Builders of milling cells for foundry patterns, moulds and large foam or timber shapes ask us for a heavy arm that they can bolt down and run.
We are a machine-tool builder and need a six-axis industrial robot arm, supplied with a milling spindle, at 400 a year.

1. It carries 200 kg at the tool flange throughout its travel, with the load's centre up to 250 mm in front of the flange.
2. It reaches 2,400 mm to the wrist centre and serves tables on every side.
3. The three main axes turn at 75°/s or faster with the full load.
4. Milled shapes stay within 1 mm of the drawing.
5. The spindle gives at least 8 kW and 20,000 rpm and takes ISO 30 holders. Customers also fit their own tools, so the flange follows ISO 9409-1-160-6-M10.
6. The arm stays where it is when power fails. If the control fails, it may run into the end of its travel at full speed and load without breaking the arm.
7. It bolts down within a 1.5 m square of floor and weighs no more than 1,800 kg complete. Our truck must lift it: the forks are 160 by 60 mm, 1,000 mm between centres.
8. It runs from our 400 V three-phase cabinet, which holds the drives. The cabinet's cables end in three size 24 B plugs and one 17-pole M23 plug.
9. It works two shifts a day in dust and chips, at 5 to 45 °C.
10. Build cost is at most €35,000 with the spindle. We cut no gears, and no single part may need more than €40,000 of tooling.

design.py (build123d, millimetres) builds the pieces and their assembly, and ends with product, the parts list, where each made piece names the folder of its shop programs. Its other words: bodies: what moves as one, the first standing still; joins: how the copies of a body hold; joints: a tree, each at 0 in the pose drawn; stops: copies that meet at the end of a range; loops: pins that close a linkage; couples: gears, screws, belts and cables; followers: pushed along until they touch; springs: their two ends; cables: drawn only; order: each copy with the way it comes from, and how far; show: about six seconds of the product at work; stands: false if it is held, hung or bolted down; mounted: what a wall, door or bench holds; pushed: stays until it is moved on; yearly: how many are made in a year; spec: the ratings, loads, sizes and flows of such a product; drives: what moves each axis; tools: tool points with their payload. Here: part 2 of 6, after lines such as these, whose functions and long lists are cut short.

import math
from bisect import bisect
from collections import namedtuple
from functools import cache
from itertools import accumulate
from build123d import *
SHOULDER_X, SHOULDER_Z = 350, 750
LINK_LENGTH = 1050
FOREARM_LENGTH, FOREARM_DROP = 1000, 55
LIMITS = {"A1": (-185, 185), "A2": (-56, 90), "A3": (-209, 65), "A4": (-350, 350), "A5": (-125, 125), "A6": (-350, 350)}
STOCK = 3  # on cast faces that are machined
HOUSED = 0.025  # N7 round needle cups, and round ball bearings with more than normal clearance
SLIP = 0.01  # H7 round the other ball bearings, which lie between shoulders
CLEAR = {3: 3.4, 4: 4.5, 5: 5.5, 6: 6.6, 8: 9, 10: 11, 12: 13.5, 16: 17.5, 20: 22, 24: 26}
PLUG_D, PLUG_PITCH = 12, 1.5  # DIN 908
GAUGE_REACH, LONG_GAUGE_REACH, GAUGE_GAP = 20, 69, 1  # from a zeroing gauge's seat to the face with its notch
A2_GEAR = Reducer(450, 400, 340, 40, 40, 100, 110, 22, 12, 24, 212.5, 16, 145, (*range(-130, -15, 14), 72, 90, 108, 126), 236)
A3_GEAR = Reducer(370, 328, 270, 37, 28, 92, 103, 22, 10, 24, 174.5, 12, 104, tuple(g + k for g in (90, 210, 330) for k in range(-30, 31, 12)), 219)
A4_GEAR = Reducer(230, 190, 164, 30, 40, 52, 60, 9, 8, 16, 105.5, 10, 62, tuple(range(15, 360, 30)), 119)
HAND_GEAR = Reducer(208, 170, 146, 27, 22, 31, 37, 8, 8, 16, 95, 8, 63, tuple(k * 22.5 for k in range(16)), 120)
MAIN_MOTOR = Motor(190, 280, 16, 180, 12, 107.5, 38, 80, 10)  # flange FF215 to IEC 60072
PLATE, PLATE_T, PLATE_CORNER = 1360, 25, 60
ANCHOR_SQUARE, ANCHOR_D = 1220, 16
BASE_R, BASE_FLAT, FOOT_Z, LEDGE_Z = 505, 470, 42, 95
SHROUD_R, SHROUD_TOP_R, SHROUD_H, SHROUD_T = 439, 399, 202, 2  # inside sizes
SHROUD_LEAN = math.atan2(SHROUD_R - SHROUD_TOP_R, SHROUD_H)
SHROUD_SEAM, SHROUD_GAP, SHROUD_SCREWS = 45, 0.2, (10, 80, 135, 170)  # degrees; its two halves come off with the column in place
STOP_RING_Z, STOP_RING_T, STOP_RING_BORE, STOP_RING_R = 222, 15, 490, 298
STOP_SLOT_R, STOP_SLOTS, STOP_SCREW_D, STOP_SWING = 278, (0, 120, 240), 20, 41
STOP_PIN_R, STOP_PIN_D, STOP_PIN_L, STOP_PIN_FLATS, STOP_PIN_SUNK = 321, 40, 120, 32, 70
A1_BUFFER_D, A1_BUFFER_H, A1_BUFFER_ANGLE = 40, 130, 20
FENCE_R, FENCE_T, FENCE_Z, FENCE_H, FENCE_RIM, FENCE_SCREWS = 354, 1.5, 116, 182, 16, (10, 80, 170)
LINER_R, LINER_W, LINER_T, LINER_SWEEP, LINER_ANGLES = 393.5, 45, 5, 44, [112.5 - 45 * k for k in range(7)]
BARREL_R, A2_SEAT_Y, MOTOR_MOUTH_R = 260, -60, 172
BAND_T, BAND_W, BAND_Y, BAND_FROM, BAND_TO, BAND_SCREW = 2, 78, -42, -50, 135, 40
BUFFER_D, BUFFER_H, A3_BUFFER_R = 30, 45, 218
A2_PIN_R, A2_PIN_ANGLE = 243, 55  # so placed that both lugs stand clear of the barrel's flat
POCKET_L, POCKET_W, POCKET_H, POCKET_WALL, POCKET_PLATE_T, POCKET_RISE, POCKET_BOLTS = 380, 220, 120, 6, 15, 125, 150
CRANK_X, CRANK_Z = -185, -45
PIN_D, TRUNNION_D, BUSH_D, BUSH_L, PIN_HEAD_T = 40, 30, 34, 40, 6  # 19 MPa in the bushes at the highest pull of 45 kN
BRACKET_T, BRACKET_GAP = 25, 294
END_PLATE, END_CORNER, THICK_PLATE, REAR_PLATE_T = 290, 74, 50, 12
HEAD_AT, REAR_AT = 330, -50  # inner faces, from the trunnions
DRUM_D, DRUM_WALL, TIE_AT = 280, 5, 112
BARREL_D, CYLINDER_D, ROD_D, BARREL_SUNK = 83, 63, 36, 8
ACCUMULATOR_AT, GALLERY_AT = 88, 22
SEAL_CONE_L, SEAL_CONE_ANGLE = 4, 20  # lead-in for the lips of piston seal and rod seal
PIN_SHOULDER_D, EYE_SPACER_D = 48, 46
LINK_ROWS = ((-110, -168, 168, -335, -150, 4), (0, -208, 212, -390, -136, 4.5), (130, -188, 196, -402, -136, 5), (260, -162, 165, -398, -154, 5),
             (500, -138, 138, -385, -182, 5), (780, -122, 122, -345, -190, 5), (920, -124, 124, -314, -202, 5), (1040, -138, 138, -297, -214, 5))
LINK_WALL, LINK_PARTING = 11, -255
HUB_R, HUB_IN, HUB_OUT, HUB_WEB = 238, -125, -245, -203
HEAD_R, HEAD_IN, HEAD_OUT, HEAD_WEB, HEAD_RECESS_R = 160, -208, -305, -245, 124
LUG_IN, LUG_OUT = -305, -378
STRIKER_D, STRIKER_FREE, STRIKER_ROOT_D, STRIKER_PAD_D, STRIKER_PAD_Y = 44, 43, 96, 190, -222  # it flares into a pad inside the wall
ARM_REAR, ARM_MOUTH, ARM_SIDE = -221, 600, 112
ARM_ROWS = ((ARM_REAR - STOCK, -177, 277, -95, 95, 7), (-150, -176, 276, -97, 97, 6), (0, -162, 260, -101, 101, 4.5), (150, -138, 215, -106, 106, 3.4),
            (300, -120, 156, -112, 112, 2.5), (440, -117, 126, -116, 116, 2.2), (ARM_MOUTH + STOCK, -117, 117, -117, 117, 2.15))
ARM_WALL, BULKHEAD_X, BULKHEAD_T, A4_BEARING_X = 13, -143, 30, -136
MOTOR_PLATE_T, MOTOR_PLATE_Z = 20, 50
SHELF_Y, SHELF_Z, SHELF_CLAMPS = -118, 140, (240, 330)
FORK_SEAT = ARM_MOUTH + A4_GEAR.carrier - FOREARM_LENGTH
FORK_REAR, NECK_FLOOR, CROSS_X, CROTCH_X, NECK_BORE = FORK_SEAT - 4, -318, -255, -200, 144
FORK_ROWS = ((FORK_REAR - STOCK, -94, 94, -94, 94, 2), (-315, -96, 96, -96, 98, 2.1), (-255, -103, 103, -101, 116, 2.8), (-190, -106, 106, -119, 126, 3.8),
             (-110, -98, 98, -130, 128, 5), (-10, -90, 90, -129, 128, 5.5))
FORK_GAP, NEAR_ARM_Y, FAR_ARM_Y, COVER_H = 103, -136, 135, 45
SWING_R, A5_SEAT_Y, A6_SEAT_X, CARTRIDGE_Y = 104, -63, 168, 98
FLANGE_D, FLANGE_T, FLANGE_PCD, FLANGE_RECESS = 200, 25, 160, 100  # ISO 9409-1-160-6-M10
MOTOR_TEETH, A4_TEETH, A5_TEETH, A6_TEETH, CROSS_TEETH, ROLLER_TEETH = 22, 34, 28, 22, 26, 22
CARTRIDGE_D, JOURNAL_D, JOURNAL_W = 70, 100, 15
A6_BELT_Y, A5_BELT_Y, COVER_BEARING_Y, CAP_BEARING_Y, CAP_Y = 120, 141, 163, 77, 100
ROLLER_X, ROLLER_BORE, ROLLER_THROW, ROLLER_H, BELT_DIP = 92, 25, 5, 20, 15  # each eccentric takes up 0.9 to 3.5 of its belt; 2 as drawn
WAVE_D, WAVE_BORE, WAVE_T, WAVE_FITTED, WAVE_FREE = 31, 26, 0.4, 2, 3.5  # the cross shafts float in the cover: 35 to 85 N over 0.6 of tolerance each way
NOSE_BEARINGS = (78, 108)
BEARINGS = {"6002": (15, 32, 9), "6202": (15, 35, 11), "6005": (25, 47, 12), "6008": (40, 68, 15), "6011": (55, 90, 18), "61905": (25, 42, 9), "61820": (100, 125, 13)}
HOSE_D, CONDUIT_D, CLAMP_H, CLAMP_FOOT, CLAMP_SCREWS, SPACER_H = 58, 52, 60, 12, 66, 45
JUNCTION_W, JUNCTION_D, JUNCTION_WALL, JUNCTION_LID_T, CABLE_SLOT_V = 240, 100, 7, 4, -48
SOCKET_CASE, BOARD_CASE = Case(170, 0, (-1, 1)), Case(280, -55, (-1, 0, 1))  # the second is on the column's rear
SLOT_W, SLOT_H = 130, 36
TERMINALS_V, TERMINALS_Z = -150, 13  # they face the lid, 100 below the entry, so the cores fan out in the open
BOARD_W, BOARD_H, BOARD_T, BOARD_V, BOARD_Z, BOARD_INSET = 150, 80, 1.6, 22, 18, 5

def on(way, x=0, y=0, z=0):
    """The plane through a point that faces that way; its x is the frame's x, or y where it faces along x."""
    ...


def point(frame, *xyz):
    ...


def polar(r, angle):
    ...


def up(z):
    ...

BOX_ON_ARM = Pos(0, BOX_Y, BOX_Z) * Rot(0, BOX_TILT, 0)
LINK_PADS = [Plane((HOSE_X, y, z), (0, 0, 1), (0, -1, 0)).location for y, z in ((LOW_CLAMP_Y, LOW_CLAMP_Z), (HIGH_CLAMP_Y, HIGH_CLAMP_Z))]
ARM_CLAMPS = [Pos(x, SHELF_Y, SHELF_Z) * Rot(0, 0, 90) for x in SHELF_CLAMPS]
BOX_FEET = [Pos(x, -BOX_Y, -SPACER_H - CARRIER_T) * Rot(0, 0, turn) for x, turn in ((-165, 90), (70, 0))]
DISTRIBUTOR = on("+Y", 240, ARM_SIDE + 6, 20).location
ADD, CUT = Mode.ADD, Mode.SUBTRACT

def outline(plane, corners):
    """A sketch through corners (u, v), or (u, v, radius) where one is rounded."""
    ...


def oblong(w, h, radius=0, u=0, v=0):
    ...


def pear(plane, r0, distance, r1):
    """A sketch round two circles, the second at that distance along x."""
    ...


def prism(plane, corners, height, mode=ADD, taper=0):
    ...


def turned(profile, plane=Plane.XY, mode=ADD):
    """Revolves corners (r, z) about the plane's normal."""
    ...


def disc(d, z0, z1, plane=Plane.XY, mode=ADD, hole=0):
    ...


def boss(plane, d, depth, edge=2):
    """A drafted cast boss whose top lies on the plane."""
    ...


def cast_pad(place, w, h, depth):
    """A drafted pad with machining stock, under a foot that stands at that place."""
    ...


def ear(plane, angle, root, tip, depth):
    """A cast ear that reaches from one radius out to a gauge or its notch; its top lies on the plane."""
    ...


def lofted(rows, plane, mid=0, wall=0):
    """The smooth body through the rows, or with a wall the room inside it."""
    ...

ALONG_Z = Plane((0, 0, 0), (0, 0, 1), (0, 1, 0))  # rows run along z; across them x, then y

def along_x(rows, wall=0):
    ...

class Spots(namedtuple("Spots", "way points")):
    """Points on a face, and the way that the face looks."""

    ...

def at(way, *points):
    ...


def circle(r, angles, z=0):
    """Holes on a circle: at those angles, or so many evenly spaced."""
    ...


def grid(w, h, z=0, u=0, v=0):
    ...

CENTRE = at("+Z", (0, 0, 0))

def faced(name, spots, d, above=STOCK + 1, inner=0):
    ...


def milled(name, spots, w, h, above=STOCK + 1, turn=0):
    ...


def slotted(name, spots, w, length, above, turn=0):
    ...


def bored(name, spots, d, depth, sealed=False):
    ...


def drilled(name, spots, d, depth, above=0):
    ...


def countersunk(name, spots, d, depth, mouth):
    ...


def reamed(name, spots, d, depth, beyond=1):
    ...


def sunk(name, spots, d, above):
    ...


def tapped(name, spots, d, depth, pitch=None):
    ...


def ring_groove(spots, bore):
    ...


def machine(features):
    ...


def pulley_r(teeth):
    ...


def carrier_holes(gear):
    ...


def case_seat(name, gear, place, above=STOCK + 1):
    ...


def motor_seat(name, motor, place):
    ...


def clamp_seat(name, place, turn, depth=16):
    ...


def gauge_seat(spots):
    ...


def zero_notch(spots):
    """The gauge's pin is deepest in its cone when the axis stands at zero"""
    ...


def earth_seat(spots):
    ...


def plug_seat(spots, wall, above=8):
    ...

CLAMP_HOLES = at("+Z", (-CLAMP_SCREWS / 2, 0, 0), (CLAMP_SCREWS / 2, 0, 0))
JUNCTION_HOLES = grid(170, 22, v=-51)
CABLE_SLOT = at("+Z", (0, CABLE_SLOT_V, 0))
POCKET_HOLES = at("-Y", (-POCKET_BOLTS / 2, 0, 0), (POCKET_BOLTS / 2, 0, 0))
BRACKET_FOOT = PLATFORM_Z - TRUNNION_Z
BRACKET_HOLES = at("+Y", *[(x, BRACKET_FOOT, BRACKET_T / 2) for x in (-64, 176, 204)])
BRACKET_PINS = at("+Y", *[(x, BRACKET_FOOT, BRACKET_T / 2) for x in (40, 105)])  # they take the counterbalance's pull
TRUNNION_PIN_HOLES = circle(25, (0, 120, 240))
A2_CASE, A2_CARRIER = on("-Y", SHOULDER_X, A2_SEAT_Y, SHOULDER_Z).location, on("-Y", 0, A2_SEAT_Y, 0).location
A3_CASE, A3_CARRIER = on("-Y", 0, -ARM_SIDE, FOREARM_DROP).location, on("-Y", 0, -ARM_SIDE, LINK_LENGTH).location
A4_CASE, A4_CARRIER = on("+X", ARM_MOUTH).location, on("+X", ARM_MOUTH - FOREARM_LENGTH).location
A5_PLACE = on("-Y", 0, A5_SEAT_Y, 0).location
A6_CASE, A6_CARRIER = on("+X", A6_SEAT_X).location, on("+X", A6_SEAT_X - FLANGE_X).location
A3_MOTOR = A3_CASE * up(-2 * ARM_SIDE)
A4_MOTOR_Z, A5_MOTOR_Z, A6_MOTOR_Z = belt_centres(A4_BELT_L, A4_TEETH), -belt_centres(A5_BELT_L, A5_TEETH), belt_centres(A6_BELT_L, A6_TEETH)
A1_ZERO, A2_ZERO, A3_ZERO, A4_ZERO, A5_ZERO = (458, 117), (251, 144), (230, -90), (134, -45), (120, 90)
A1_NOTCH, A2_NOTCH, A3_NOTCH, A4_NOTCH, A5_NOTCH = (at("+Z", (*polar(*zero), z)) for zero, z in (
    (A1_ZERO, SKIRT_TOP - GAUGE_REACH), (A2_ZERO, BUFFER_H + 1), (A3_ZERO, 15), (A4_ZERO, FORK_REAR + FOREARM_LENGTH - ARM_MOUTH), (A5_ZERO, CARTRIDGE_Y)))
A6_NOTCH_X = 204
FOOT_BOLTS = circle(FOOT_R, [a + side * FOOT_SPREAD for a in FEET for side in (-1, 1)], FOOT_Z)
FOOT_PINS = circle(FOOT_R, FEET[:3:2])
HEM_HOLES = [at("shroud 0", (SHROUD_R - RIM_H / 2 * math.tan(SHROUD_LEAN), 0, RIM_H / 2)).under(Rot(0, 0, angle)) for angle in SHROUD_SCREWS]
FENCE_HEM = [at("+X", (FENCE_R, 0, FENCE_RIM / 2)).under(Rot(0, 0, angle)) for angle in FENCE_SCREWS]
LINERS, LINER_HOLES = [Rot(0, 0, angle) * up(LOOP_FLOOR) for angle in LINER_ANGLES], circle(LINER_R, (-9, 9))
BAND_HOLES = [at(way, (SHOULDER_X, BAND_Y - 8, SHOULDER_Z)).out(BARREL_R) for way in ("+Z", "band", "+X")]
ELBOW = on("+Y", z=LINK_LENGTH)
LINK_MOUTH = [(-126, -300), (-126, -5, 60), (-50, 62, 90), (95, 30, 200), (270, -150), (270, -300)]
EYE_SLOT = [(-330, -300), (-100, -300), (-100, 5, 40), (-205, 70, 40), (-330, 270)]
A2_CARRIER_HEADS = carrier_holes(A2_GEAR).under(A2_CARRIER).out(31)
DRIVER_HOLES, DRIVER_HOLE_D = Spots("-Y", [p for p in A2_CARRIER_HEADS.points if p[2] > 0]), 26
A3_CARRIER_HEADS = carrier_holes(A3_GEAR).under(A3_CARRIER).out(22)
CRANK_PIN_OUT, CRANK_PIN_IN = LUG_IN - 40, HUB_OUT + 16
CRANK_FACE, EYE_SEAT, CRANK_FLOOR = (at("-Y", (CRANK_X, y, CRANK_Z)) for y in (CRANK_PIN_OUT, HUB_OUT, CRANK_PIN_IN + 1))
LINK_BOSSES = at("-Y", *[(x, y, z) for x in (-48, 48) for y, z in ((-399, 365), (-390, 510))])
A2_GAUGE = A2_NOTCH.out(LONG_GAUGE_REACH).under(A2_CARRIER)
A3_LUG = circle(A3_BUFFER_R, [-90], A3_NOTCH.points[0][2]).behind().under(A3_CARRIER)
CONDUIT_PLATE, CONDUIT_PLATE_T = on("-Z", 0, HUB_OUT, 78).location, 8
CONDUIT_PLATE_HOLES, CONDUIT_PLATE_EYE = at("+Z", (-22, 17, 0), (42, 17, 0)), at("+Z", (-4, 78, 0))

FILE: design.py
HEAD_MOUTH, HEAD_MOUTH_D, CONDUIT_SLEEVE_L = Plane((0, -252, 850), z_dir=(0, -1, 2.5)), CONDUIT_D + 18, 46
LINK_DRILLING = [gauge_seat(A2_GAUGE), tapped("conduit plate screws", CONDUIT_PLATE_HOLES.under(CONDUIT_PLATE), 6, 17), tapped("crank pin screw", CRANK_FLOOR, 12, 27)]
LINK_TOOLING = circle(157, (-123, -95, -67, -39), A2_GEAR.carrier).behind().under(A2_CARRIER)  # outside the O-ring; they screw it to the table
LINK_EARTH = at("-Y", (30, HUB_WEB + 1, -75))
A2_STOP = circle(A2_PIN_R, [A2_PIN_ANGLE], A2_SEAT_Y - HUB_IN + 2).behind().under(A2_CARRIER)
A3_PLUG = at("-Y", (0, HEAD_WEB + 1, LINK_LENGTH))
LINK_FEATURES = [
    faced("A2 case clearance", CENTRE.behind().out(-A2_GEAR.case - 3).under(A2_CARRIER), A2_GEAR.body_d + 4),
    bored("A2 carrier pilot", CENTRE.behind().out(-A2_GEAR.case - 3).under(A2_CARRIER), A2_GEAR.carrier_d, A2_GEAR.carrier - A2_GEAR.case - 3),
    faced("head face", at("+Y", (0, HEAD_IN, LINK_LENGTH)), A3_GEAR.body_d + 8, 16),
    bored("A3 carrier pilot", at("+Y", (0, HEAD_IN, LINK_LENGTH)), A3_GEAR.carrier_d, ARM_SIDE + A3_GEAR.carrier + HEAD_IN),
    drilled("A2 carrier screws", A2_CARRIER_HEADS.behind(31), CLEAR[16], 34),
    sunk("stop pin seat", A2_STOP, 52, 4),
    bored("stop pin", A2_STOP, STOP_PIN_D, STOP_PIN_SUNK),
    sunk("A3 notch pad", A3_LUG, 50, 4),
    zero_notch(A3_NOTCH.behind().under(A3_CARRIER)),
    drilled("tooling holes", LINK_TOOLING, 7, 35),
    drilled("A3 carrier screws", A3_CARRIER_HEADS.behind(22), CLEAR[12], 31),
    sunk("A2 screw seats", Spots("-Y", [p for p in A2_CARRIER_HEADS.points if p[2] < 0]), 26, 6),
    sunk("A2 screw seats and driver holes", DRIVER_HOLES, DRIVER_HOLE_D, 205),
    sunk("A3 screw seats", A3_CARRIER_HEADS, 20, 11),
    faced("crank pin face", CRANK_FACE, 84, 46),
    bored("crank pin shoulder and spacer seat", CRANK_FACE, PIN_SHOULDER_D, HUB_OUT - CRANK_PIN_OUT),
    bored("crank pin", EYE_SEAT, PIN_D, CRANK_PIN_IN + 1 - HUB_OUT)._replace(mouth=PIN_D),  # its mouth stays square: the pin has the lead-in
    *earth_seat(LINK_EARTH),
    *[f for place in LINK_PADS for f in clamp_seat("hose clamp", place, 90, 40)],
    sunk("accessory bosses", LINK_BOSSES, 32, 4),
    tapped("accessory bosses", LINK_BOSSES, 8, 10),
    *plug_seat(A3_PLUG, 32)]


def link_striker():
    """It meets both A3 buffers; its flare and pad spread their 50 kN over the wall: 135 MPa in the striker, 65 in the wall."""
    _, tip, z = A3_LUG.out(2).points[0]
    with BuildPart() as part:
        turned([(0, STRIKER_PAD_Y), (STRIKER_ROOT_D / 2, STRIKER_PAD_Y, 30), (STRIKER_PAD_D / 2, STRIKER_PAD_Y + 18), (STRIKER_PAD_D / 2, STRIKER_PAD_Y + 30), (0, STRIKER_PAD_Y + 30)],
               on("+Y", z=z))
        add(lofted(LINK_ROWS, ALONG_Z, LINK_PARTING, LINK_WALL / 3), mode=Mode.INTERSECT)
        turned([(0, STRIKER_PAD_Y + 8), (STRIKER_ROOT_D / 2, STRIKER_PAD_Y + 8), (STRIKER_ROOT_D / 2, STRIKER_PAD_Y + 22), (STRIKER_D / 2 + 2.5, tip - STRIKER_FREE - 10, 24),
                (STRIKER_D / 2, tip, 2), (0, tip)], on("+Y", z=z))
    return part.part


@cache
def link_casting():
    with BuildPart() as part:
        add(lofted(LINK_ROWS, ALONG_Z, LINK_PARTING))
        for place in LINK_PADS:
            cast_pad(place, 96, 44, 39)
        add(lofted([(LINK_ROWS[0][0] - 1, *LINK_ROWS[0][1:]), *LINK_ROWS[1:-1]], ALONG_Z, LINK_PARTING, LINK_WALL), mode=CUT)
        # Mouth over the hub, slot for the rod eye, and the lug outside it
        prism(on("-Y", y=HUB_OUT + 6), LINK_MOUTH, 200, CUT)
        prism(on("-Y", y=HUB_OUT + 4), EYE_SLOT, HUB_OUT - LUG_IN + 6, CUT)
        with BuildPart(mode=Mode.PRIVATE) as lug:
            extrude(pear(Plane((CRANK_X, LUG_IN, CRANK_Z), (1, 0, 3), (0, -1, 0)), 56, 130, 36), LUG_IN - LUG_OUT)
            fillet(lug.faces().sort_by(Axis.Y)[0].edges(), 12)
        add(lug.part)
        # Hub and head
        turned([(0, HUB_IN), (HUB_R - 3, HUB_IN, 5), (HUB_R, HUB_OUT, 14), (0, HUB_OUT)], on("+Y"))
        turned([(0, -110), (208, -110), (205, -160, 3), (0, -160)], on("+Y"), CUT)
        turned([(0, HUB_WEB), (168, HUB_WEB, 8), (176, HUB_OUT - 1), (0, HUB_OUT - 1)], on("+Y"), CUT)
        boss(on("-Y", CRANK_X, HUB_OUT - 3, CRANK_Z), 76, 30)
        turned([(0, HEAD_IN + STOCK), (HEAD_R - 1.5, HEAD_IN + STOCK), (HEAD_R, LINK_PARTING - 1), (HEAD_R - 1.5, HEAD_OUT, 14), (0, HEAD_OUT)], ELBOW)
        turned([(0, HEAD_WEB), (HEAD_RECESS_R - 2, HEAD_WEB, 6), (HEAD_RECESS_R + 3, -330), (0, -330)], ELBOW, CUT)
        disc(HEAD_MOUTH_D, 0, 150, HEAD_MOUTH, CUT)
        prism(on("-Y", 10, HUB_WEB + 4, CONDUIT_PLATE.position.Z + 7), oblong(90, 14, 4), 75)  # the rib that carries the conduit plate
        ear(on("-Y", y=A2_GAUGE.points[0][1]), A2_ZERO[1], HUB_R - 9, A2_ZERO[0], 16)
        # Accessory bosses, stop lugs, the nose on the head and the two nubs on the hub
        for p in LINK_BOSSES.out(2).points:
            boss(on("-Y", *p).rotated((0, 90, 0)), 22, 14)
        boss(on("+Y", *A2_STOP.out(1.5).points[0]), 66, 86)
        add(link_striker())
        boss(on("-Y", 0, -265, LINK_LENGTH + HEAD_R + 8), 40, 40, 5)
        for angle in (-62, -5):
            boss(on("-Y", polar(HUB_R, angle)[0], -228, polar(HUB_R, angle)[1]), 40, 34, 10)
    return part.part


def make_link_arm():
    with BuildPart() as part:
        add(link_casting())
        machine(LINK_FEATURES + LINK_DRILLING)
    return part.part


def make_conduit_plate():
    """It leads the conduit into the link arm's mouth."""
    with BuildPart() as part:
        prism(Plane.XY, [(-58, 5, 6), (62, 5, 6), (62, 128, 45), (-58, 128, 45)], CONDUIT_PLATE_T)
        disc(CONDUIT_D + 8, 0, CONDUIT_PLATE_T, on("+Z", *CONDUIT_PLATE_EYE.points[0]), CUT)
        with Locations(*CONDUIT_PLATE_HOLES.points):
            Hole(CLEAR[6] / 2)
    return part.part


# ================================================================ Forearm
MOTOR_PLATE = on("+X", ARM_REAR - MOTOR_PLATE_T, 0, MOTOR_PLATE_Z).location
MOTOR_PLATE_HOLES = at("-Z", *[(u, v, 0) for u in (-73, 73) for v in (-150, -50, 50, 150)])
MOTOR_PLATE_PINS = at("+Z", (-73, -100, MOTOR_PLATE_T), (73, 100, MOTOR_PLATE_T))
A3_STOPS = (LIMITS["A3"][1] - 90 + 11, LIMITS["A3"][0] + 270 - 11)
A3_BUFFERS = circle(A3_BUFFER_R, A3_STOPS, 8).under(A3_CASE)
A3_GAUGE, A4_GAUGE = A3_NOTCH.behind(GAUGE_REACH).under(A3_CASE), A4_NOTCH.behind(LONG_GAUGE_REACH).under(A4_CASE)
A3_FILL, A3_DRAIN = at("+Z", (0, -68, 252)), at("-Z", (0, -68, -157))  # behind the reducer; the plug on its axis shows the level
DISTRIBUTOR_HOLES = at("+Z", (0, -62, 0), (0, 62, 0))
BELT_WINDOW, BELT_WINDOW_D = at("-Y", (-187, -96, 172)), 30
FAR_WINDOWS = at("+Y", *[(ARM_REAR + 26, 98, z / 2) for z in (A5_MOTOR_Z, A6_MOTOR_Z)])  # for the tension meter, over the middle of the other two belts
WELL_TOOLING = circle(60, 8, -42).under(A3_CASE)  # they screw it to the table on its side; plugged in the well, and covered by the motor opposite
BULKHEAD_TOOLING = at("-X", *[(BULKHEAD_X - STOCK, y, z) for y in (-36, -12, 12, 36) for z in (-62, 62)])  # and on its end; they stay inside the arm
FOREARM_DRILLING = [*[drilled("belt window", spots, BELT_WINDOW_D, 42) for spots in (BELT_WINDOW, FAR_WINDOWS)], gauge_seat(A3_GAUGE), gauge_seat(A4_GAUGE),
                    drilled("tooling holes", WELL_TOOLING, 7, 17), drilled("tooling holes", WELL_TOOLING.behind(2 * ARM_SIDE + STOCK - 42), 7, 38),
                    drilled("tooling holes", BULKHEAD_TOOLING, 7, BULKHEAD_T + 5)]
ARM_EARTH = at("+Y", (325, ARM_SIDE + 4, 0))
FOREARM_FEATURES = [
    *case_seat("A3", A3_GEAR, A3_CASE, 12),
    sunk("A3 buffer cradles", A3_BUFFERS, BUFFER_D + 1, 50),
    tapped("A3 buffers", A3_BUFFERS, 10, 20),
    sunk("A3 seal face", CENTRE.out(-44).under(A3_CASE), 50, 8),
    bored("A3 seal", CENTRE.out(-44).under(A3_CASE), 47, 7),
    sunk("A3 input", CENTRE.out(-64).under(A3_CASE), 38, 14),
    faced("A3 motor face", CENTRE.behind().under(A3_MOTOR), 262),
    *motor_seat("A3", MAIN_MOTOR, A3_MOTOR)[1:],
    milled("distributor pad", CENTRE.under(DISTRIBUTOR), 80, 170),
    tapped("distributor screws", DISTRIBUTOR_HOLES.under(DISTRIBUTOR), 6, 14),
    *plug_seat(A3_FILL, 48),
    *plug_seat(A3_DRAIN, 63),
    *earth_seat(ARM_EARTH),
    faced("mouth", CENTRE.under(A4_CASE), 244),
    *case_seat("A4", A4_GEAR, A4_CASE)[1:],
    milled("motor plate face", at("-X", (ARM_REAR, 0, MOTOR_PLATE_Z)), 204, 470),
    faced("bulkhead", at("-X", (BULKHEAD_X, 0, 0)), 100),
    bored("A4 shaft bearing", at("-X", (BULKHEAD_X, 0, 0)), BEARINGS["6011"][1] - HOUSED, A4_BEARING_X + BEARINGS["6011"][2] - BULKHEAD_X),
    ring_groove(at("-X", (A4_BEARING_X, 0, 0)), BEARINGS["6011"][1]),
    tapped("motor plate screws", MOTOR_PLATE_HOLES.out(-MOTOR_PLATE_T).under(MOTOR_PLATE), 8, 22),
    reamed("motor plate dowels", MOTOR_PLATE_PINS.behind().under(MOTOR_PLATE), 6, 12),
    milled("clamp shelf", at("+Z", (sum(SHELF_CLAMPS) / 2, SHELF_Y - 6, SHELF_Z)), 160, 110, 50),
    tapped("clamp screws", CLAMP_HOLES.under(*ARM_CLAMPS), 8, 16),
    *[f for foot in BOX_FEET for f in clamp_seat("retractor foot", BOX_ON_ARM * foot, foot.orientation.Z, 19 if foot.position.X < 0 else 52)]]


def forearm_room():
    with BuildPart() as part:
        add(along_x(ARM_ROWS, ARM_WALL))
        turned([(0, BULKHEAD_X + BULKHEAD_T), (400, BULKHEAD_X + BULKHEAD_T), (400, 300), (112, ARM_MOUTH - 62), (85, ARM_MOUTH - 35), (0, ARM_MOUTH - 35)], on("+X"), Mode.INTERSECT)
        disc(A4_GEAR.body_d - 2 * STOCK, ARM_MOUTH - 60, ARM_MOUTH + 10, on("+X"))
    return part.part


@cache
def forearm_casting():
    with BuildPart() as part:
        add(along_x(ARM_ROWS))
        prism(on("-Y", y=-30), [(192, 116, 8), (358, 118, 8), (358, SHELF_Z + STOCK), (212, SHELF_Z + STOCK), (182, 200, 6), (148, 176, 6), (182, 136, 20)], 134)
        for foot in BOX_FEET:
            cast_pad(BOX_ON_ARM * foot, 92, 38, 42)
        cast_pad(DISTRIBUTOR, 56, 146, 36)
        for angle, side in zip(A3_STOPS, (1, -1)):  # a lug backs each buffer, and a pad carries it
            prism(Plane(A3_CASE * Rot(0, 0, angle + 8 * side) * up(-70)), oblong(35, 42, 5, A3_BUFFER_R), 76 + BUFFER_H)
            prism(Plane(A3_CASE * Rot(0, 0, angle) * up(-95)), oblong(78, 52, 22, A3_BUFFER_R - 13), 105, taper=2.5)
        ear(on("+X", A4_GAUGE.points[0][0] + 12), A4_ZERO[1], 112, A4_ZERO[0], 12)
        for place in BELT_WINDOW.places() + FAR_WINDOWS.places():
            boss(Plane(place), 49, 14)
        boss(on("+Y", *ARM_EARTH.out(2).points[0]), 24, 12)
        add(forearm_room(), mode=CUT)
        # Well of the A3 reducer, and the motor's pad opposite
        turned([(0, -57), (186, -57, 10), (196, -34, 10), (194, -4, 6), (186, -1), (186, STOCK), (0, STOCK)], Plane(A3_CASE))
        for plug in (A3_FILL, A3_DRAIN):
            boss(on(plug.way, *plug.out(2).points[0]), 24, 64)
        ear(on("-Y", 0, A3_GAUGE.points[0][1] - 12, FOREARM_DROP), A3_ZERO[1], 196, A3_ZERO[0], 12)
        boss(Plane(A3_CASE * Pos(*polar(197, A3_ZERO[1]))), 26, 36)
        turned([(0, -42), (A3_GEAR.body_d / 2 - STOCK - 1, -42, 3), (A3_GEAR.body_d / 2 - STOCK, 10), (0, 10)], Plane(A3_CASE), CUT)
        boss(on("+Y", 0, ARM_SIDE + STOCK, FOREARM_DROP), 252, 36)
        disc(70, 60, 130, on("+Y", z=FOREARM_DROP), CUT)
        # Belt chamber behind the bulkhead
        prism(on("-X", BULKHEAD_X - STOCK, 0, MOTOR_PLATE_Z), oblong(118, 400, 40), 80, CUT)
        disc(80, -10, 40, on("+X", BULKHEAD_X), CUT)
    return part.part


def make_forearm():
    with BuildPart() as part:
        add(forearm_casting())
        machine(FOREARM_FEATURES + FOREARM_DRILLING)
    return part.part


# ================================================================ Wrist fork and belt cover
BELT_CASE = Plane((0, FAR_ARM_Y, 0), (-1, 0, 0), (0, 1, 0))  # x runs back from the pitch axis to the cross shaft
BELT_CASE_R, BELT_ROOM_R = (92, 72), (68, 54)
COVER_HOLES = at("+Z", *[(u, side * v, 0) for u, v in (polar(81, 155), polar(81, 105), (60, 76), (135, 71), (210, 66), (-CROSS_X + 43, 43)) for side in (-1, 1)])
COVER_PINS = at("+Z", (20, 79, 0), (172, -68, 0))
CARTRIDGE_HOLES = circle(42.5, 6, CARTRIDGE_Y)
NECK_CARTRIDGE = on("+Y", CROSS_X).location
NECK_COVER = on("+X", CROTCH_X).location
NECK_COVER_HOLES = circle(79, (0, 60, 120, 180, 240, 300))
A4_CARRIER_HEADS = carrier_holes(A4_GEAR).under(A4_CARRIER).out(NECK_FLOOR - FORK_SEAT)
A5_CARRIER_HEADS = carrier_holes(HAND_GEAR).under(A5_PLACE).out(27)
A5_GAUGE = A5_NOTCH.out(GAUGE_REACH).under(on("+Y").location)
NECK_FILL = at("+Z", (-222, -40, 99))
NECK_DRAIN = at("-Z", (CROSS_X, 0, -101))  # the neck holds 0.5 l of oil
GROOVE_D, GROOVE_DEPTH, CENTRING_HEAD_D = 154, 9, 108  # the ring in which the A5 carrier's screws lie
CENTRING_D, CENTRING_FLANGE_T, CENTRING_SUNK, CENTRING_RECESS = 40, 4, 5, 6.5
CENTRING_HEAD_T = GROOVE_DEPTH + CENTRING_FLANGE_T
CENTRING_RELIEF = CENTRING_HEAD_T + 2  # the cast middle of the cheek lies below the machined land
FORK_TOOLING = circle(36, 4, A5_SEAT_Y - NEAR_ARM_Y - CENTRING_RELIEF).under(A5_PLACE)  # they screw it to the table; the centring plug shuts them
FORK_DRILLING = [drilled("tooling holes", FORK_TOOLING, CLEAR[5], 17), gauge_seat(A5_GAUGE)]
NECK_TOOLING = circle(56, (0, 90, 180, 270), A4_GEAR.carrier).behind().under(A4_CARRIER)  # between the O-rings of the A4 carrier
CAP_PLACE, CAP_HOLES = on("-Y", CROSS_X).location, circle(27, (0, 120, 240), CAP_Y - 2)
ROLLER_AT = (ROLLER_X, pulley_r(CROSS_TEETH) + BELT_DIP - pulley_r(ROLLER_TEETH))
ROLLERS = [Pos(*ROLLER_AT, A6_BELT_Y - 2), Pos(-CROSS_X - ROLLER_X, ROLLER_AT[1], A6_BELT_Y - 2) * Rot(0, 0, 180)]
ROLLER_SCREW = at("+Z", (ROLLER_THROW, 0, 0))

FORK_FEATURES = [
    faced("rear face", at("-X", (FORK_REAR, 0, 0)), 296),
    zero_notch(A4_NOTCH.behind().under(A4_CARRIER)),
    bored("A4 carrier pilot", at("-X", (FORK_REAR, 0, 0)), A4_GEAR.carrier_d, FORK_SEAT - FORK_REAR),
    drilled("A4 carrier screws", A4_CARRIER_HEADS.behind(NECK_FLOOR - FORK_SEAT), CLEAR[10], 26),
    drilled("tooling holes", NECK_TOOLING, 7, 28),
    faced("neck cover face", CENTRE.under(NECK_COVER), 176),
    bored("neck cover pilot", CENTRE.under(NECK_COVER), NECK_BORE, 28, sealed=True),
    faced("gear chamber floor", at("+X", (NECK_FLOOR, 0, 0)), 86),
    sunk("A4 carrier screw seats", A4_CARRIER_HEADS, 18, 4),
    bored("A5 shaft bearing", at("+X", (NECK_FLOOR, 0, 0)), BEARINGS["6008"][1] - HOUSED, BEARINGS["6008"][2]),
    bored("A5 shaft seal", at("+X", (NECK_FLOOR - BEARINGS["6008"][2], 0, 0)), 52, 7.5),
    tapped("neck cover screws", NECK_COVER_HOLES.under(NECK_COVER), 5, 14),
    milled("belt cover face", at("+Z", (118, 0, 0)).under(BELT_CASE.location), 440, 200),
    faced("pitch bearing face", at("+Y", (0, CARTRIDGE_Y + JOURNAL_W + 4, 0)), 132),
    bored("pitch bearing", at("+Y", (0, CARTRIDGE_Y + JOURNAL_W + 4, 0)), BEARINGS["61820"][1] - HOUSED, 18),
    faced("A5 carrier face", CENTRE.behind().out(-HAND_GEAR.carrier).under(A5_PLACE), 152)._replace(kind="hidden face"),
    bored("centring plug", at("+Y", (0, A5_SEAT_Y - HAND_GEAR.carrier - 8, 0)), CENTRING_D, 15),
    faced("cartridge seat", CENTRE.out(CARTRIDGE_Y).under(NECK_CARTRIDGE), JOURNAL_D + 3, 24),
    bored("cartridge", CENTRE.out(CARTRIDGE_Y).under(NECK_CARTRIDGE), CARTRIDGE_D, 40, sealed=True),
    tapped("cartridge screws", CARTRIDGE_HOLES.under(NECK_CARTRIDGE), 6, 17),
    sunk("tension roller seats", CENTRE.under(*ROLLERS).under(NECK_CARTRIDGE), 40, 4),
    tapped("tension rollers", ROLLER_SCREW.under(*ROLLERS).under(NECK_CARTRIDGE), 8, 12),
    tapped("belt cover screws", COVER_HOLES.under(BELT_CASE.location), 6, 15),
    reamed("belt cover dowels", COVER_PINS.under(BELT_CASE.location), 6, 12),
    faced("centring plug land", CENTRE.out(HAND_GEAR.carrier + 27 - CENTRING_FLANGE_T).under(A5_PLACE), GROOVE_D, CENTRING_HEAD_T + STOCK, 102),
    drilled("A5 carrier screws", A5_CARRIER_HEADS.out(-CENTRING_FLANGE_T), CLEAR[8], 27),
    faced("cap seat", at("-Y", (CROSS_X, -CAP_Y + 2, 0)), 72, 18),
    bored("cross shaft bearing", at("-Y", (CROSS_X, -CAP_Y + 2, 0)), BEARINGS["6202"][1] + SLIP, CAP_Y - 2 - CAP_BEARING_Y, sealed=True),
    tapped("cap screws", CAP_HOLES.under(CAP_PLACE), 4, 8),
    sunk("cross shaft", at("-Y", (CROSS_X, -66, 0)), 30, 12),
    sunk("filler seat", NECK_FILL, 24, 14),
    *plug_seat(NECK_FILL, 46)[1:],
    *plug_seat(NECK_DRAIN, 32)]


@cache
def fork_casting():
    with BuildPart() as part:
        add(along_x(FORK_ROWS))
        turned([(0, -80), (96, -80), (94, NEAR_ARM_Y, 12), (0, NEAR_ARM_Y)], on("+Y"))
        extrude(pear(BELT_CASE.offset(STOCK), BELT_CASE_R[0], -CROSS_X, BELT_CASE_R[1]), -90)
        prism(on("+Z", z=-150), [(CROTCH_X + STOCK, -FORK_GAP, 14), (150, -FORK_GAP), (150, FORK_GAP - 2), (CROTCH_X + STOCK, FORK_GAP - 2, 12)], 300, CUT)
        ear(on("+X", FORK_REAR + 12), A4_ZERO[1], 90, A4_ZERO[0], 12 + STOCK)
        ear(on("+Y", y=CARTRIDGE_Y + GAUGE_REACH), A5_ZERO[1], 86, A5_ZERO[0], 15)
        disc(CENTRING_HEAD_D, -CENTRING_RELIEF, 0, on("-Y", y=NEAR_ARM_Y), CUT)
        disc(148, -7, STOCK, on("+Y", y=A5_SEAT_Y - HAND_GEAR.carrier))
        disc(104, -8, STOCK, on("+Y", y=A5_SEAT_Y - HAND_GEAR.carrier), CUT)
        extrude(pear(BELT_CASE.offset(10), BELT_ROOM_R[0], -CROSS_X, BELT_ROOM_R[1]), -26, mode=CUT)
        for place in ROLLERS:
            boss(Plane(NECK_CARTRIDGE * place * up(STOCK)), 36, 6, 0)
        turned([(0, -360), (23, -360), (23, NECK_FLOOR + STOCK), (NECK_BORE / 2 + 1, NECK_FLOOR + STOCK), (NECK_BORE / 2 + 1, CROTCH_X - 27),
                (NECK_BORE / 2 - STOCK, CROTCH_X - 20), (NECK_BORE / 2 - STOCK, -190), (0, -190)], on("+X"), CUT)
        disc(BEARINGS["61820"][1] - 2 * STOCK, 90, 130, on("+Y"), CUT)
        disc(CARTRIDGE_D - 2 * STOCK, 50, 130, on("+Y", CROSS_X), CUT)
    return part.part


def make_wrist_fork():
    with BuildPart() as part:
        add(fork_casting())
        machine(FORK_FEATURES + FORK_DRILLING)
    return part.part


COVER_BEARINGS = at("-Z", *[(u, 0, COVER_BEARING_Y - FAR_ARM_Y) for u in (0, -CROSS_X)])
COVER_GRIP = 18
# The A5 belt is tightened with the cover on, when both its shafts have both bearings: nut and eccentric are reached through the window,
# and the tension meter listens at the plug, over the middle of the free span
COVER_PLUG = at("+Z", (-CROSS_X / 2, pulley_r(CROSS_TEETH), COVER_H - 3))
COVER_WINDOW = at("+Z", (ROLLER_X + ROLLER_THROW, -ROLLER_AT[1], COVER_H - 2))
BELT_COVER_FEATURES = [
    milled("joint face", at("-Z", (118, 0, 0)), 440, 200),
    faced("bearing bosses", COVER_BEARINGS, 54),
    bored("shaft bearings", COVER_BEARINGS, BEARINGS["6002"][1] + SLIP, BEARINGS["6002"][2] + WAVE_FITTED),
    reamed("dowels", COVER_PINS.behind(), 6, 9),
    sunk("screw pockets", COVER_HOLES.out(COVER_GRIP), 11, COVER_H - COVER_GRIP),
    *plug_seat(COVER_PLUG, 14, 4),
    sunk("window cap seat", COVER_WINDOW, 38, 3),
    sunk("roller window", COVER_WINDOW.out(-7.5), BELT_WINDOW_D, 8),
    drilled("end screws", at("-Z", *COVER_HOLES.points[:2], *COVER_HOLES.points[8:]), CLEAR[6], COVER_GRIP + 1)]
BELT_COVER_DRILLING = [drilled("side screws", at("-Z", *COVER_HOLES.points[2:8]).out(STOCK), CLEAR[6], COVER_H + STOCK)]
COVER_TOOLING = sunk("tooling pockets", at("-Z", *COVER_HOLES.points[2:4], *COVER_HOLES.points[6:8]).out(-6), 13, 10)  # for the screws that hold it while its joint face is cut


@cache
def belt_cover_casting():
    with BuildPart() as part:
        extrude(pear(on("+Z", z=-STOCK), BELT_CASE_R[0], -CROSS_X, BELT_CASE_R[1]), COVER_H + STOCK, taper=3)
        fillet(part.faces().sort_by(Axis.Z)[-1].edges(), 26)
        with BuildPart(mode=CUT) as room:
            extrude(pear(on("+Z", z=-STOCK), BELT_ROOM_R[0] + 4, -CROSS_X, BELT_ROOM_R[1]), COVER_H + STOCK - 8, taper=3)
            fillet(room.faces().sort_by(Axis.Z)[-1].edges(), 12)
        for p in COVER_BEARINGS.out(2).points:
            boss(on("-Z", *p), 48, 14)
        boss(on("-Z", *COVER_PLUG.out(-9).points[0]), 22, 6)
    return part.part


def make_belt_cover():
    with BuildPart() as part:
        add(belt_cover_casting())
        machine([*BELT_COVER_DRILLING, COVER_TOOLING, *BELT_COVER_FEATURES])
    return part.part


# ================================================================ Swing housing
A6_GAUGE = at("+Y", (A6_NOTCH_X, FLANGE_D / 2 + GAUGE_REACH, 0))
SWING_PLUGS = [at(way, (74, 0, 0)).out(84) for way in ("+Z", "-Z")]  # filler and drain for 0.6 l of oil
NOSE_PLUGS = at("-Y", (122, -85, 24), (122, -85, -24))  # the A6 reducer's grease goes in at one and out at the other
SWING_DRILLING = [gauge_seat(A6_GAUGE)]
NOSE_FLOOR = A6_SEAT_X - HAND_GEAR.pilot - 1
NOSE_CLIP_X = NOSE_BEARINGS[1] + BEARINGS["6005"][2]
SWING_FEATURES = [
    *case_seat("A5", HAND_GEAR, A5_PLACE, 40),
    faced("cartridge face", at("+Y", (0, CARTRIDGE_Y, 0)), 200, 18),
    bored("cartridge", at("+Y", (0, CARTRIDGE_Y, 0)), CARTRIDGE_D, 26, sealed=True),
    sunk("A5 notch pad", circle(A5_ZERO[0] - 10, A5_ZERO[1:], CARTRIDGE_Y).under(on("+Y").location), 54, 4),
    zero_notch(A5_NOTCH.under(on("+Y").location)),
    tapped("cartridge screws", CARTRIDGE_HOLES.under(on("+Y").location), 6, 17),
    *case_seat("A6", HAND_GEAR, A6_CASE),
    bored("A6 input bearings", at("+X", (NOSE_FLOOR, 0, 0)), BEARINGS["6005"][1] + SLIP, NOSE_FLOOR - NOSE_BEARINGS[0]),
    ring_groove(at("+X", (NOSE_CLIP_X, 0, 0)), BEARINGS["6005"][1]),
    *[f for plug in SWING_PLUGS for f in plug_seat(plug, 44)],
    *plug_seat(NOSE_PLUGS, 22, 16)]


@cache
def swing_casting():
    with BuildPart() as part:
        turned([(0, A5_SEAT_Y - STOCK), (SWING_R, A5_SEAT_Y - STOCK), (SWING_R + 2, 0), (SWING_R - 1, CARTRIDGE_Y + STOCK, 16), (0, CARTRIDGE_Y + STOCK)], on("+Y").rotated((0, 180, 0)))
        turned([(0, 30), (84, 30), (88, 112, 30), (SWING_R, 138, 6), (SWING_R, A6_SEAT_X + STOCK), (0, A6_SEAT_X + STOCK)], on("+X").rotated((45, 0, 0)))
        ear(on("+Y", y=CARTRIDGE_Y + STOCK), A5_ZERO[1], 92, A5_ZERO[0], 17)
        gauge_x, gauge_y, _ = A6_GAUGE.points[0]  # its ear reaches over the reducer's case
        extrude(pear(on("+Y", A6_SEAT_X - 16, gauge_y), 13, gauge_x - A6_SEAT_X + 16, 8), GAUGE_REACH, dir=(0, -1, 0))
        disc(2 * SWING_R + 8, STOCK, 60, Plane(A6_CASE * Rot(0, 0, 45)), CUT)
        turned([(0, -110), (104, -110), (103, A5_SEAT_Y - STOCK), (82, A5_SEAT_Y - STOCK), (82, -30), (90, -20, 8), (88, 76, 14), (32, 76), (32, 110), (0, 110)], on("+Y").rotated((0, 180, 0)), CUT)
        boss(on("-X", 70), 66, 40)
        turned([(36, 112, 6), (70, 112, 8), (82, NOSE_FLOOR), (82, 180), (0, 180), (0, 60), (20, 60), (20, NOSE_FLOOR + STOCK), (35, NOSE_FLOOR + STOCK)], on("+X"), CUT)
    return part.part


def make_swing_housing():
    with BuildPart() as part:
        add(swing_casting())
        machine(SWING_FEATURES + SWING_DRILLING)
    return part.part


# ================================================================ Junction boxes
BOARD_HOLES = grid(BOARD_W - 2 * BOARD_INSET, BOARD_H - 2 * BOARD_INSET)
BOARD_PLACE = Pos(0, BOARD_V, BOARD_Z)
TERMINALS, TERMINAL_HOLES = Pos(0, TERMINALS_V, TERMINALS_Z), at("+Z", (-89, 0, 0), (89, 0, 0))
BOX_EARTH = at("+Z", (92, BOARD_V, BOARD_Z))


def case_outline(case, less=0):
    return oblong(JUNCTION_W - less, case.height - less, 10, 0, case.middle)


def lid_holes(case):
    return at("+Z", *[(side * (JUNCTION_W / 2 - 10), case.middle + row * (case.height / 2 - 10), 0) for side in (-1, 1) for row in case.screw_rows])


def junction_features(case):
    middle = at("+Z", (0, case.middle, 0))
    mounts = [sunk("board posts", BOARD_HOLES.under(BOARD_PLACE), 16, 3), tapped("board screws", BOARD_HOLES.under(BOARD_PLACE), 3, 8),
              sunk("terminal rail seats", TERMINAL_HOLES.under(TERMINALS), 16, 3), tapped("terminal rail screws", TERMINAL_HOLES.under(TERMINALS), 5, 9)]
    return [milled("back", middle.behind(), JUNCTION_W + 10, case.height + 10),
            milled("cable slot", CABLE_SLOT.out(-0.5), SLOT_W, SLOT_H, JUNCTION_WALL + 3),
            drilled("mounting screws", JUNCTION_HOLES.behind(), CLEAR[8], JUNCTION_WALL + 2),
            milled("rim", middle.out(JUNCTION_D), JUNCTION_W + 14, case.height + 14),
            sunk("mounting screw seats", JUNCTION_HOLES.out(JUNCTION_WALL), 16, 3),
            tapped("lid screws", lid_holes(case).out(JUNCTION_D), 5, 12),
            *earth_seat(BOX_EARTH), *(mounts if case is BOARD_CASE else [])]


def junction_room(case, less=0):
    w, h, post = JUNCTION_W / 2 - JUNCTION_WALL - less, case.height / 2 - JUNCTION_WALL - less, 11
    middle_post = [(w - post, post + less, 6), (w, post + less, 3)] if 0 in case.screw_rows else []
    quarter = [*middle_post, (w, h - post, 3), (w - post, h - post, 6), (w - post, h, 3)]
    return [(a * u, case.middle + b * v, r) for a, b in ((1, 1), (-1, 1), (-1, -1), (1, -1)) for u, v, r in quarter[::a * b]]


@cache
def junction_casting(case):
    top = JUNCTION_D + STOCK
    with BuildPart() as part:
        loft([outline(on("+Z", z=z), case_outline(case, less)) for z, less in ((-STOCK, 5), (top, 0))])
        loft([outline(on("+Z", z=z), junction_room(case, less)) for z, less in ((JUNCTION_WALL + 1.5, 3), (top, 0))], mode=CUT)
        boss(on("+Z", *BOX_EARTH.out(2).points[0]), 14, 14, 0)
        if case is BOARD_CASE:
            for p in BOARD_HOLES.under(BOARD_PLACE).out(2).points:
                boss(on("+Z", *p), 8, 14, 0)
            for p in TERMINAL_HOLES.under(TERMINALS).out(2).points:
                boss(on("+Z", *p), 13, 9, 0)
    return part.part


def junction_box(case):
    with BuildPart() as part:
        add(junction_casting(case))
        machine(junction_features(case))
    return part.part


def make_junction_box():
    return junction_box(SOCKET_CASE)


def make_board_box():
    return junction_box(BOARD_CASE)


# ================================================================ Floor plate, shroud, stop ring, band, fork pockets
ANCHOR_ROW = [ANCHOR_SQUARE * (k / 3 - 0.5) for k in range(4)]
ANCHORS = at("+Z", *[(x, y, PLATE_T) for x in ANCHOR_ROW for y in ANCHOR_ROW if ANCHOR_SQUARE / 2 in (abs(x), abs(y))])
PLATE_FEATURES = [drilled("anchors", ANCHORS, CLEAR[ANCHOR_D], PLATE_T + 1),
                  tapped("foot bolts", FOOT_BOLTS.out(PLATE_T - FOOT_Z), 24, PLATE_T + 6),
                  reamed("locating pins", FOOT_PINS.out(PLATE_T), 20, PLATE_T + 1)]


def make_floor_plate():
    with BuildPart() as part:
        prism(Plane.XY, oblong(PLATE, PLATE, PLATE_CORNER), PLATE_T)
        machine(PLATE_FEATURES)
    return part.part


SHROUD_FEATURES = [drilled("screw", spot.out(SHROUD_T), CLEAR[6], 4) for spot in HEM_HOLES]


@cache
def make_shroud():
    inside = [(SHROUD_R, 0), (SHROUD_TOP_R, SHROUD_H)]
    outside = [(r + SHROUD_T * math.cos(SHROUD_LEAN), z + SHROUD_T * math.sin(SHROUD_LEAN)) for r, z in inside]
    with BuildPart() as part:
        revolve(outline(Plane.XZ.rotated((0, 0, SHROUD_GAP / 2)), outside + inside[::-1]), Axis.Z, 180 - SHROUD_GAP)
        machine(SHROUD_FEATURES)
    return part.part


FENCE_FEATURES = [drilled("screw", spot.out(FENCE_T), CLEAR[6], 4) for spot in FENCE_HEM]
LINER_FEATURES = [countersunk("screws", LINER_HOLES.out(LINER_T), CLEAR[5], LINER_T + 1, 11.6)]


@cache
def make_loop_fence():
    with BuildPart() as part:
        revolve(outline(Plane.XZ.rotated((0, 0, SHROUD_GAP / 2)), oblong(FENCE_T, FENCE_H, 0, FENCE_R + FENCE_T / 2, FENCE_H / 2)), Axis.Z, 180 - SHROUD_GAP)
        machine(FENCE_FEATURES)
    return part.part


def liner_blank():
    with BuildPart() as part:
        revolve(outline(Plane.XZ.rotated((0, 0, -LINER_SWEEP / 2)), oblong(LINER_W, LINER_T, 0, LINER_R, LINER_T / 2)), Axis.Z, LINER_SWEEP)
    return part.part


@cache
def make_loop_liner():
    with BuildPart() as part:
        add(liner_blank())
        machine(LINER_FEATURES)
    return part.part


A1_BUFFERS = [Rot(0, 0, 180 + side * A1_BUFFER_ANGLE) * on(way, STOP_PIN_R, -side * A1_BUFFER_H / 2, STOP_RING_T / 2).location for side, way in ((1, "+Y"), (-1, "-Y"))]
STOP_RING_FEATURES = [tapped("buffer", CENTRE.under(place), 8, 18) for place in A1_BUFFERS]


def stop_ring_blank():
    """The column's pin drags it by the buffers on its finger until the slots end on the base's shoulder screws"""
    with BuildPart() as part:
        with BuildSketch():
            Circle(STOP_RING_R)
            Circle(STOP_RING_BORE / 2, mode=CUT)
            for angle in STOP_SLOTS:
                SlotArc(Edge.make_circle(STOP_SLOT_R, start_angle=angle - STOP_SWING, end_angle=angle + STOP_SWING), STOP_SCREW_D + 0.6, mode=CUT)
        extrude(amount=STOP_RING_T)
        flank = ((-45, 0), (A1_BUFFER_D / 2, 3))
        prism(Plane.XY, [(*point(place, u, 0, 0)[:2], r) for place, way in zip(A1_BUFFERS, (1, -1)) for u, r in flank[::way]], STOP_RING_T)
    return part.part


def make_stop_ring():
    with BuildPart() as part:
        add(stop_ring_blank())
        machine(STOP_RING_FEATURES)
    return part.part


BAND_PLACE = on("-Y", SHOULDER_X, BAND_Y, SHOULDER_Z).location
BAND_R = BARREL_R + 0.4
BAND_FEATURES = [drilled("screw", spot.out(BAND_R - BARREL_R + BAND_T).under(BAND_PLACE.inverse()), CLEAR[6], 4) for spot in BAND_HOLES]


def make_shoulder_band():
    with BuildPart() as part:
        revolve(outline(Plane.XZ.rotated((0, 0, BAND_FROM)), oblong(BAND_T, BAND_W, 0, BAND_R + BAND_T / 2, BAND_W / 2)), Axis.Z, BAND_TO - BAND_FROM)
        machine(BAND_FEATURES)
    return part.part


POCKET_TUBE = Pos(0, -POCKET_PLATE_T - POCKET_W / 2, POCKET_RISE)
POCKET_FEATURES = [milled("window", at("+Z", (0, 0, POCKET_H / 2 - POCKET_WALL - 1)), 220, 90, POCKET_WALL + 2)]
POCKET_DRAINS = grid(POCKET_L - 50, POCKET_W - 50, POCKET_H / 2)  # they also screw it to the table
POCKET_DRILLING = [drilled("drain holes", spots, 7, POCKET_WALL + 1) for spots in (POCKET_DRAINS, POCKET_DRAINS.behind(POCKET_H))]


def pocket_tube():
    with BuildPart() as part:
        with BuildSketch(Plane.YZ):
            RectangleRounded(POCKET_W, POCKET_H, 2 * POCKET_WALL)
            RectangleRounded(POCKET_W - 2 * POCKET_WALL, POCKET_H - 2 * POCKET_WALL, POCKET_WALL, mode=CUT)
        extrude(amount=POCKET_L / 2, both=True)
    return part.part


@cache
def make_fork_pocket():
    with BuildPart() as part:
        add(pocket_tube())
        machine(POCKET_FEATURES + POCKET_DRILLING)
    return part.part


@cache
def make_pocket_plate():
    with BuildPart() as part:
        prism(Plane.XY, [(-115, -32, 12), (115, -32, 12), (170, 70, 12), (170, 168, 8), (-170, 168, 8), (-170, 70, 12)], POCKET_PLATE_T)
        with Locations(*POCKET_HOLES.points):
            Hole(CLEAR[20] / 2)
    return part.part


# ================================================================ Counterbalance
BRACKET_GRIP = 28
BRACKET_TOE = BRACKET_FOOT + BRACKET_GRIP
BRACKET_SIDE = [(-82, BRACKET_FOOT), (222, BRACKET_FOOT), (222, BRACKET_TOE, 4), (160, BRACKET_TOE, 4), (48, 72, 16), (-52, 72, 16), (-52, BRACKET_TOE, 2), (-82, BRACKET_TOE, 4)]
TOOLING_HOLES = at("+Z", (-10, -120, BRACKET_T), (70, -120, BRACKET_T))  # they screw it to the table
BRACKET_HEADS = BRACKET_HOLES.out(BRACKET_GRIP)
BRACKET_BLANK = [(u, v - STOCK * (v == BRACKET_FOOT), *radius) for u, v, *radius in BRACKET_SIDE]
BRACKET_FEATURES = [slotted("foot", at("+Z", (70, BRACKET_FOOT - 12, -0.5)), 24, 340, BRACKET_T + 1, 90),  # in one set-up with the bore, so both brackets stand in line
                    bored("trunnion", CENTRE.out(BRACKET_T), TRUNNION_D, BRACKET_T + 0.5)]
BRACKET_DRILLING = [drilled("tooling holes", TOOLING_HOLES, CLEAR[6], BRACKET_T + 1), drilled("screws", BRACKET_HOLES.behind(), CLEAR[12], BRACKET_GRIP + 1),
                    reamed("dowels", BRACKET_PINS.behind(), 12, 22, 0), tapped("pin screws", TRUNNION_PIN_HOLES.out(BRACKET_T), 6, BRACKET_T + 3)]


@cache
def make_trunnion_bracket():
    with BuildPart() as part:
        prism(Plane.XY, BRACKET_BLANK, BRACKET_T)
        machine(BRACKET_FEATURES + BRACKET_DRILLING)
    return part.part


END_OUTLINE = oblong(END_PLATE, END_PLATE, END_CORNER)
TIE_HOLES = grid(2 * TIE_AT, 2 * TIE_AT)
DRUM_SPIGOT, TIE_THREAD = 3, 34
DRUM_FIT = DRUM_D - 2 * DRUM_WALL - 1
ACCUMULATOR_PORTS = at("-Z", (0, ACCUMULATOR_AT, 0), (0, -ACCUMULATOR_AT, 0))
TRUNNION_PLATE_FEATURES = [
    faced("cover spigot", CENTRE.out(THICK_PLATE - DRUM_SPIGOT), 390, DRUM_SPIGOT, DRUM_FIT),
    bored("barrel", CENTRE.out(THICK_PLATE), BARREL_D, BARREL_SUNK),
    drilled("tie rods", TIE_HOLES.out(THICK_PLATE - DRUM_SPIGOT), CLEAR[12], THICK_PLATE - 2 * DRUM_SPIGOT + 0.5),
    sunk("gas valves", ACCUMULATOR_PORTS.behind(-0.5), 20, THICK_PLATE + 1),
    sunk("vent", CENTRE.out(-0.5), PLUG_D - PLUG_PITCH, THICK_PLATE - BARREL_SUNK + 1),
    tapped("breather", CENTRE.behind(), PLUG_D, 13, PLUG_PITCH),
    faced("cover spigot", CENTRE.behind().out(-DRUM_SPIGOT), 390, DRUM_SPIGOT, DRUM_FIT),
    *[bored("trunnion bush", at(way, (0, 0, THICK_PLATE / 2)).out(END_PLATE / 2), BUSH_D, BUSH_L) for way in ("+X", "-X")]]
GALLERY_MOUTHS = [at(way, (0, 0, GALLERY_AT)).out(END_PLATE / 2 - 4) for way in ("+Y", "-Y", "+X")]
GLAND_D, GLAND_L = 46, 20
BARREL_RING_D = 72
GLAND_T, GLAND_HOLES = 8, circle(33, 4)  # the oil pushes seal and bush outward with 14 kN at most
HEAD_PLATE_FEATURES = [
    faced("cover spigot", CENTRE.behind().out(-DRUM_SPIGOT), 390, DRUM_SPIGOT, DRUM_FIT),
    bored("barrel", CENTRE.behind(), BARREL_D, BARREL_SUNK),
    faced("O-ring groove", CENTRE.behind().out(-BARREL_SUNK - 2.3), BARREL_RING_D + 4, 2.3, BARREL_RING_D - 4),
    faced("oil chamber", CENTRE.behind().out(-28), 50, 28 - BARREL_SUNK),
    sunk("rod", CENTRE.behind().out(-32), ROD_D + 2, 5),
    drilled("accumulator ways", ACCUMULATOR_PORTS, 16.5, GALLERY_AT + 7),
    tapped("accumulators", ACCUMULATOR_PORTS, 18, 13, 1.5),
    tapped("tie rods", TIE_HOLES.behind().out(-DRUM_SPIGOT), 12, TIE_THREAD + 4),
    sunk("tie rod ends", TIE_HOLES.out(DRUM_SPIGOT + TIE_THREAD), CLEAR[12], THICK_PLATE - DRUM_SPIGOT - TIE_THREAD),
    bored("gland", CENTRE.out(THICK_PLATE), GLAND_D, GLAND_L),
    tapped("gland screws", GLAND_HOLES.out(THICK_PLATE), 6, 14),
    *[f for mouth in GALLERY_MOUTHS for f in plug_seat(mouth, 118, 4)]]


def make_trunnion_plate():
    with BuildPart() as part:
        prism(Plane.XY, END_OUTLINE, THICK_PLATE)
        machine(TRUNNION_PLATE_FEATURES)
    return part.part


def make_head_plate():
    with BuildPart() as part:
        prism(Plane.XY, END_OUTLINE, THICK_PLATE)
        machine(HEAD_PLATE_FEATURES)
    return part.part


def make_rear_plate():
    with BuildPart() as part:
        prism(Plane.XY, END_OUTLINE, REAR_PLATE_T)
        with Locations(*TIE_HOLES.points, (-TIE_AT / 2, -TIE_AT)):  # the last is the vent
            Hole(CLEAR[12] / 2)
        with Locations(*ACCUMULATOR_PORTS.points):  # the gas valves are reached through these
            Hole(BELT_WINDOW_D / 2)
    return part.part


DRUM_AT = THICK_PLATE / 2 - DRUM_SPIGOT
FRONT_DRUM_L, REAR_DRUM_L = HEAD_AT + DRUM_SPIGOT - DRUM_AT, -REAR_AT - DRUM_AT
BARREL_AT = THICK_PLATE / 2 - BARREL_SUNK
BARREL_L = HEAD_AT + BARREL_SUNK - BARREL_AT


def round_piece(profile, features=(), grooves=()):
    with BuildPart() as part:
        turned(profile, Plane.XY.rotated((0, 0, 180)))
        for d, z0, z1 in grooves:
            disc(2 * d, z0, z1, Plane.XY.rotated((0, 0, 180)), CUT, d)
        machine(features)
    return part.part


def tube(d, bore, z0, z1):
    return [(bore / 2, z0), (d / 2, z0), (d / 2, z1), (bore / 2, z1)]


def shaft(z, *steps, bores=((0, 0),), edge=0.5):
    """The section of a turned piece that starts at z. Steps are (diameter, up to z), chamfered wherever they end in the open; bores are (diameter, from z)."""
    corners, sizes = [], [0, *(d for d, _ in steps), 0]
    start = z
    for before, (d, end), after in zip(sizes, steps, sizes[2:]):
        corners += [(d / 2 - edge, z), (d / 2, z + edge)] if d - before > 4 * edge else [(d / 2, z)]
        corners += [(d / 2, end - edge), (d / 2 - edge, end)] if d - after > 4 * edge else [(d / 2, end)]
        z = end
    starts = [start, *(s for _, s in bores[1:]), z]
    inside = [(d / 2, s) for k, (d, _) in enumerate(bores) for s in starts[k:k + 2]]
    if inside[0][0]:
        inside[:1] = [(inside[0][0] + edge, start), (inside[0][0], start + edge)]
    if inside[-1][0]:
        inside[-1:] = [(inside[-1][0], z - edge), (inside[-1][0] + edge, z)]
    return corners + inside[::-1]


def make_front_cover():
    return round_piece(tube(DRUM_D, DRUM_D - 2 * DRUM_WALL, 0, FRONT_DRUM_L))


def make_rear_cover():
    return round_piece(tube(DRUM_D, DRUM_D - 2 * DRUM_WALL, 0, REAR_DRUM_L))


SEAL_CONE = SEAL_CONE_L * math.tan(math.radians(SEAL_CONE_ANGLE))
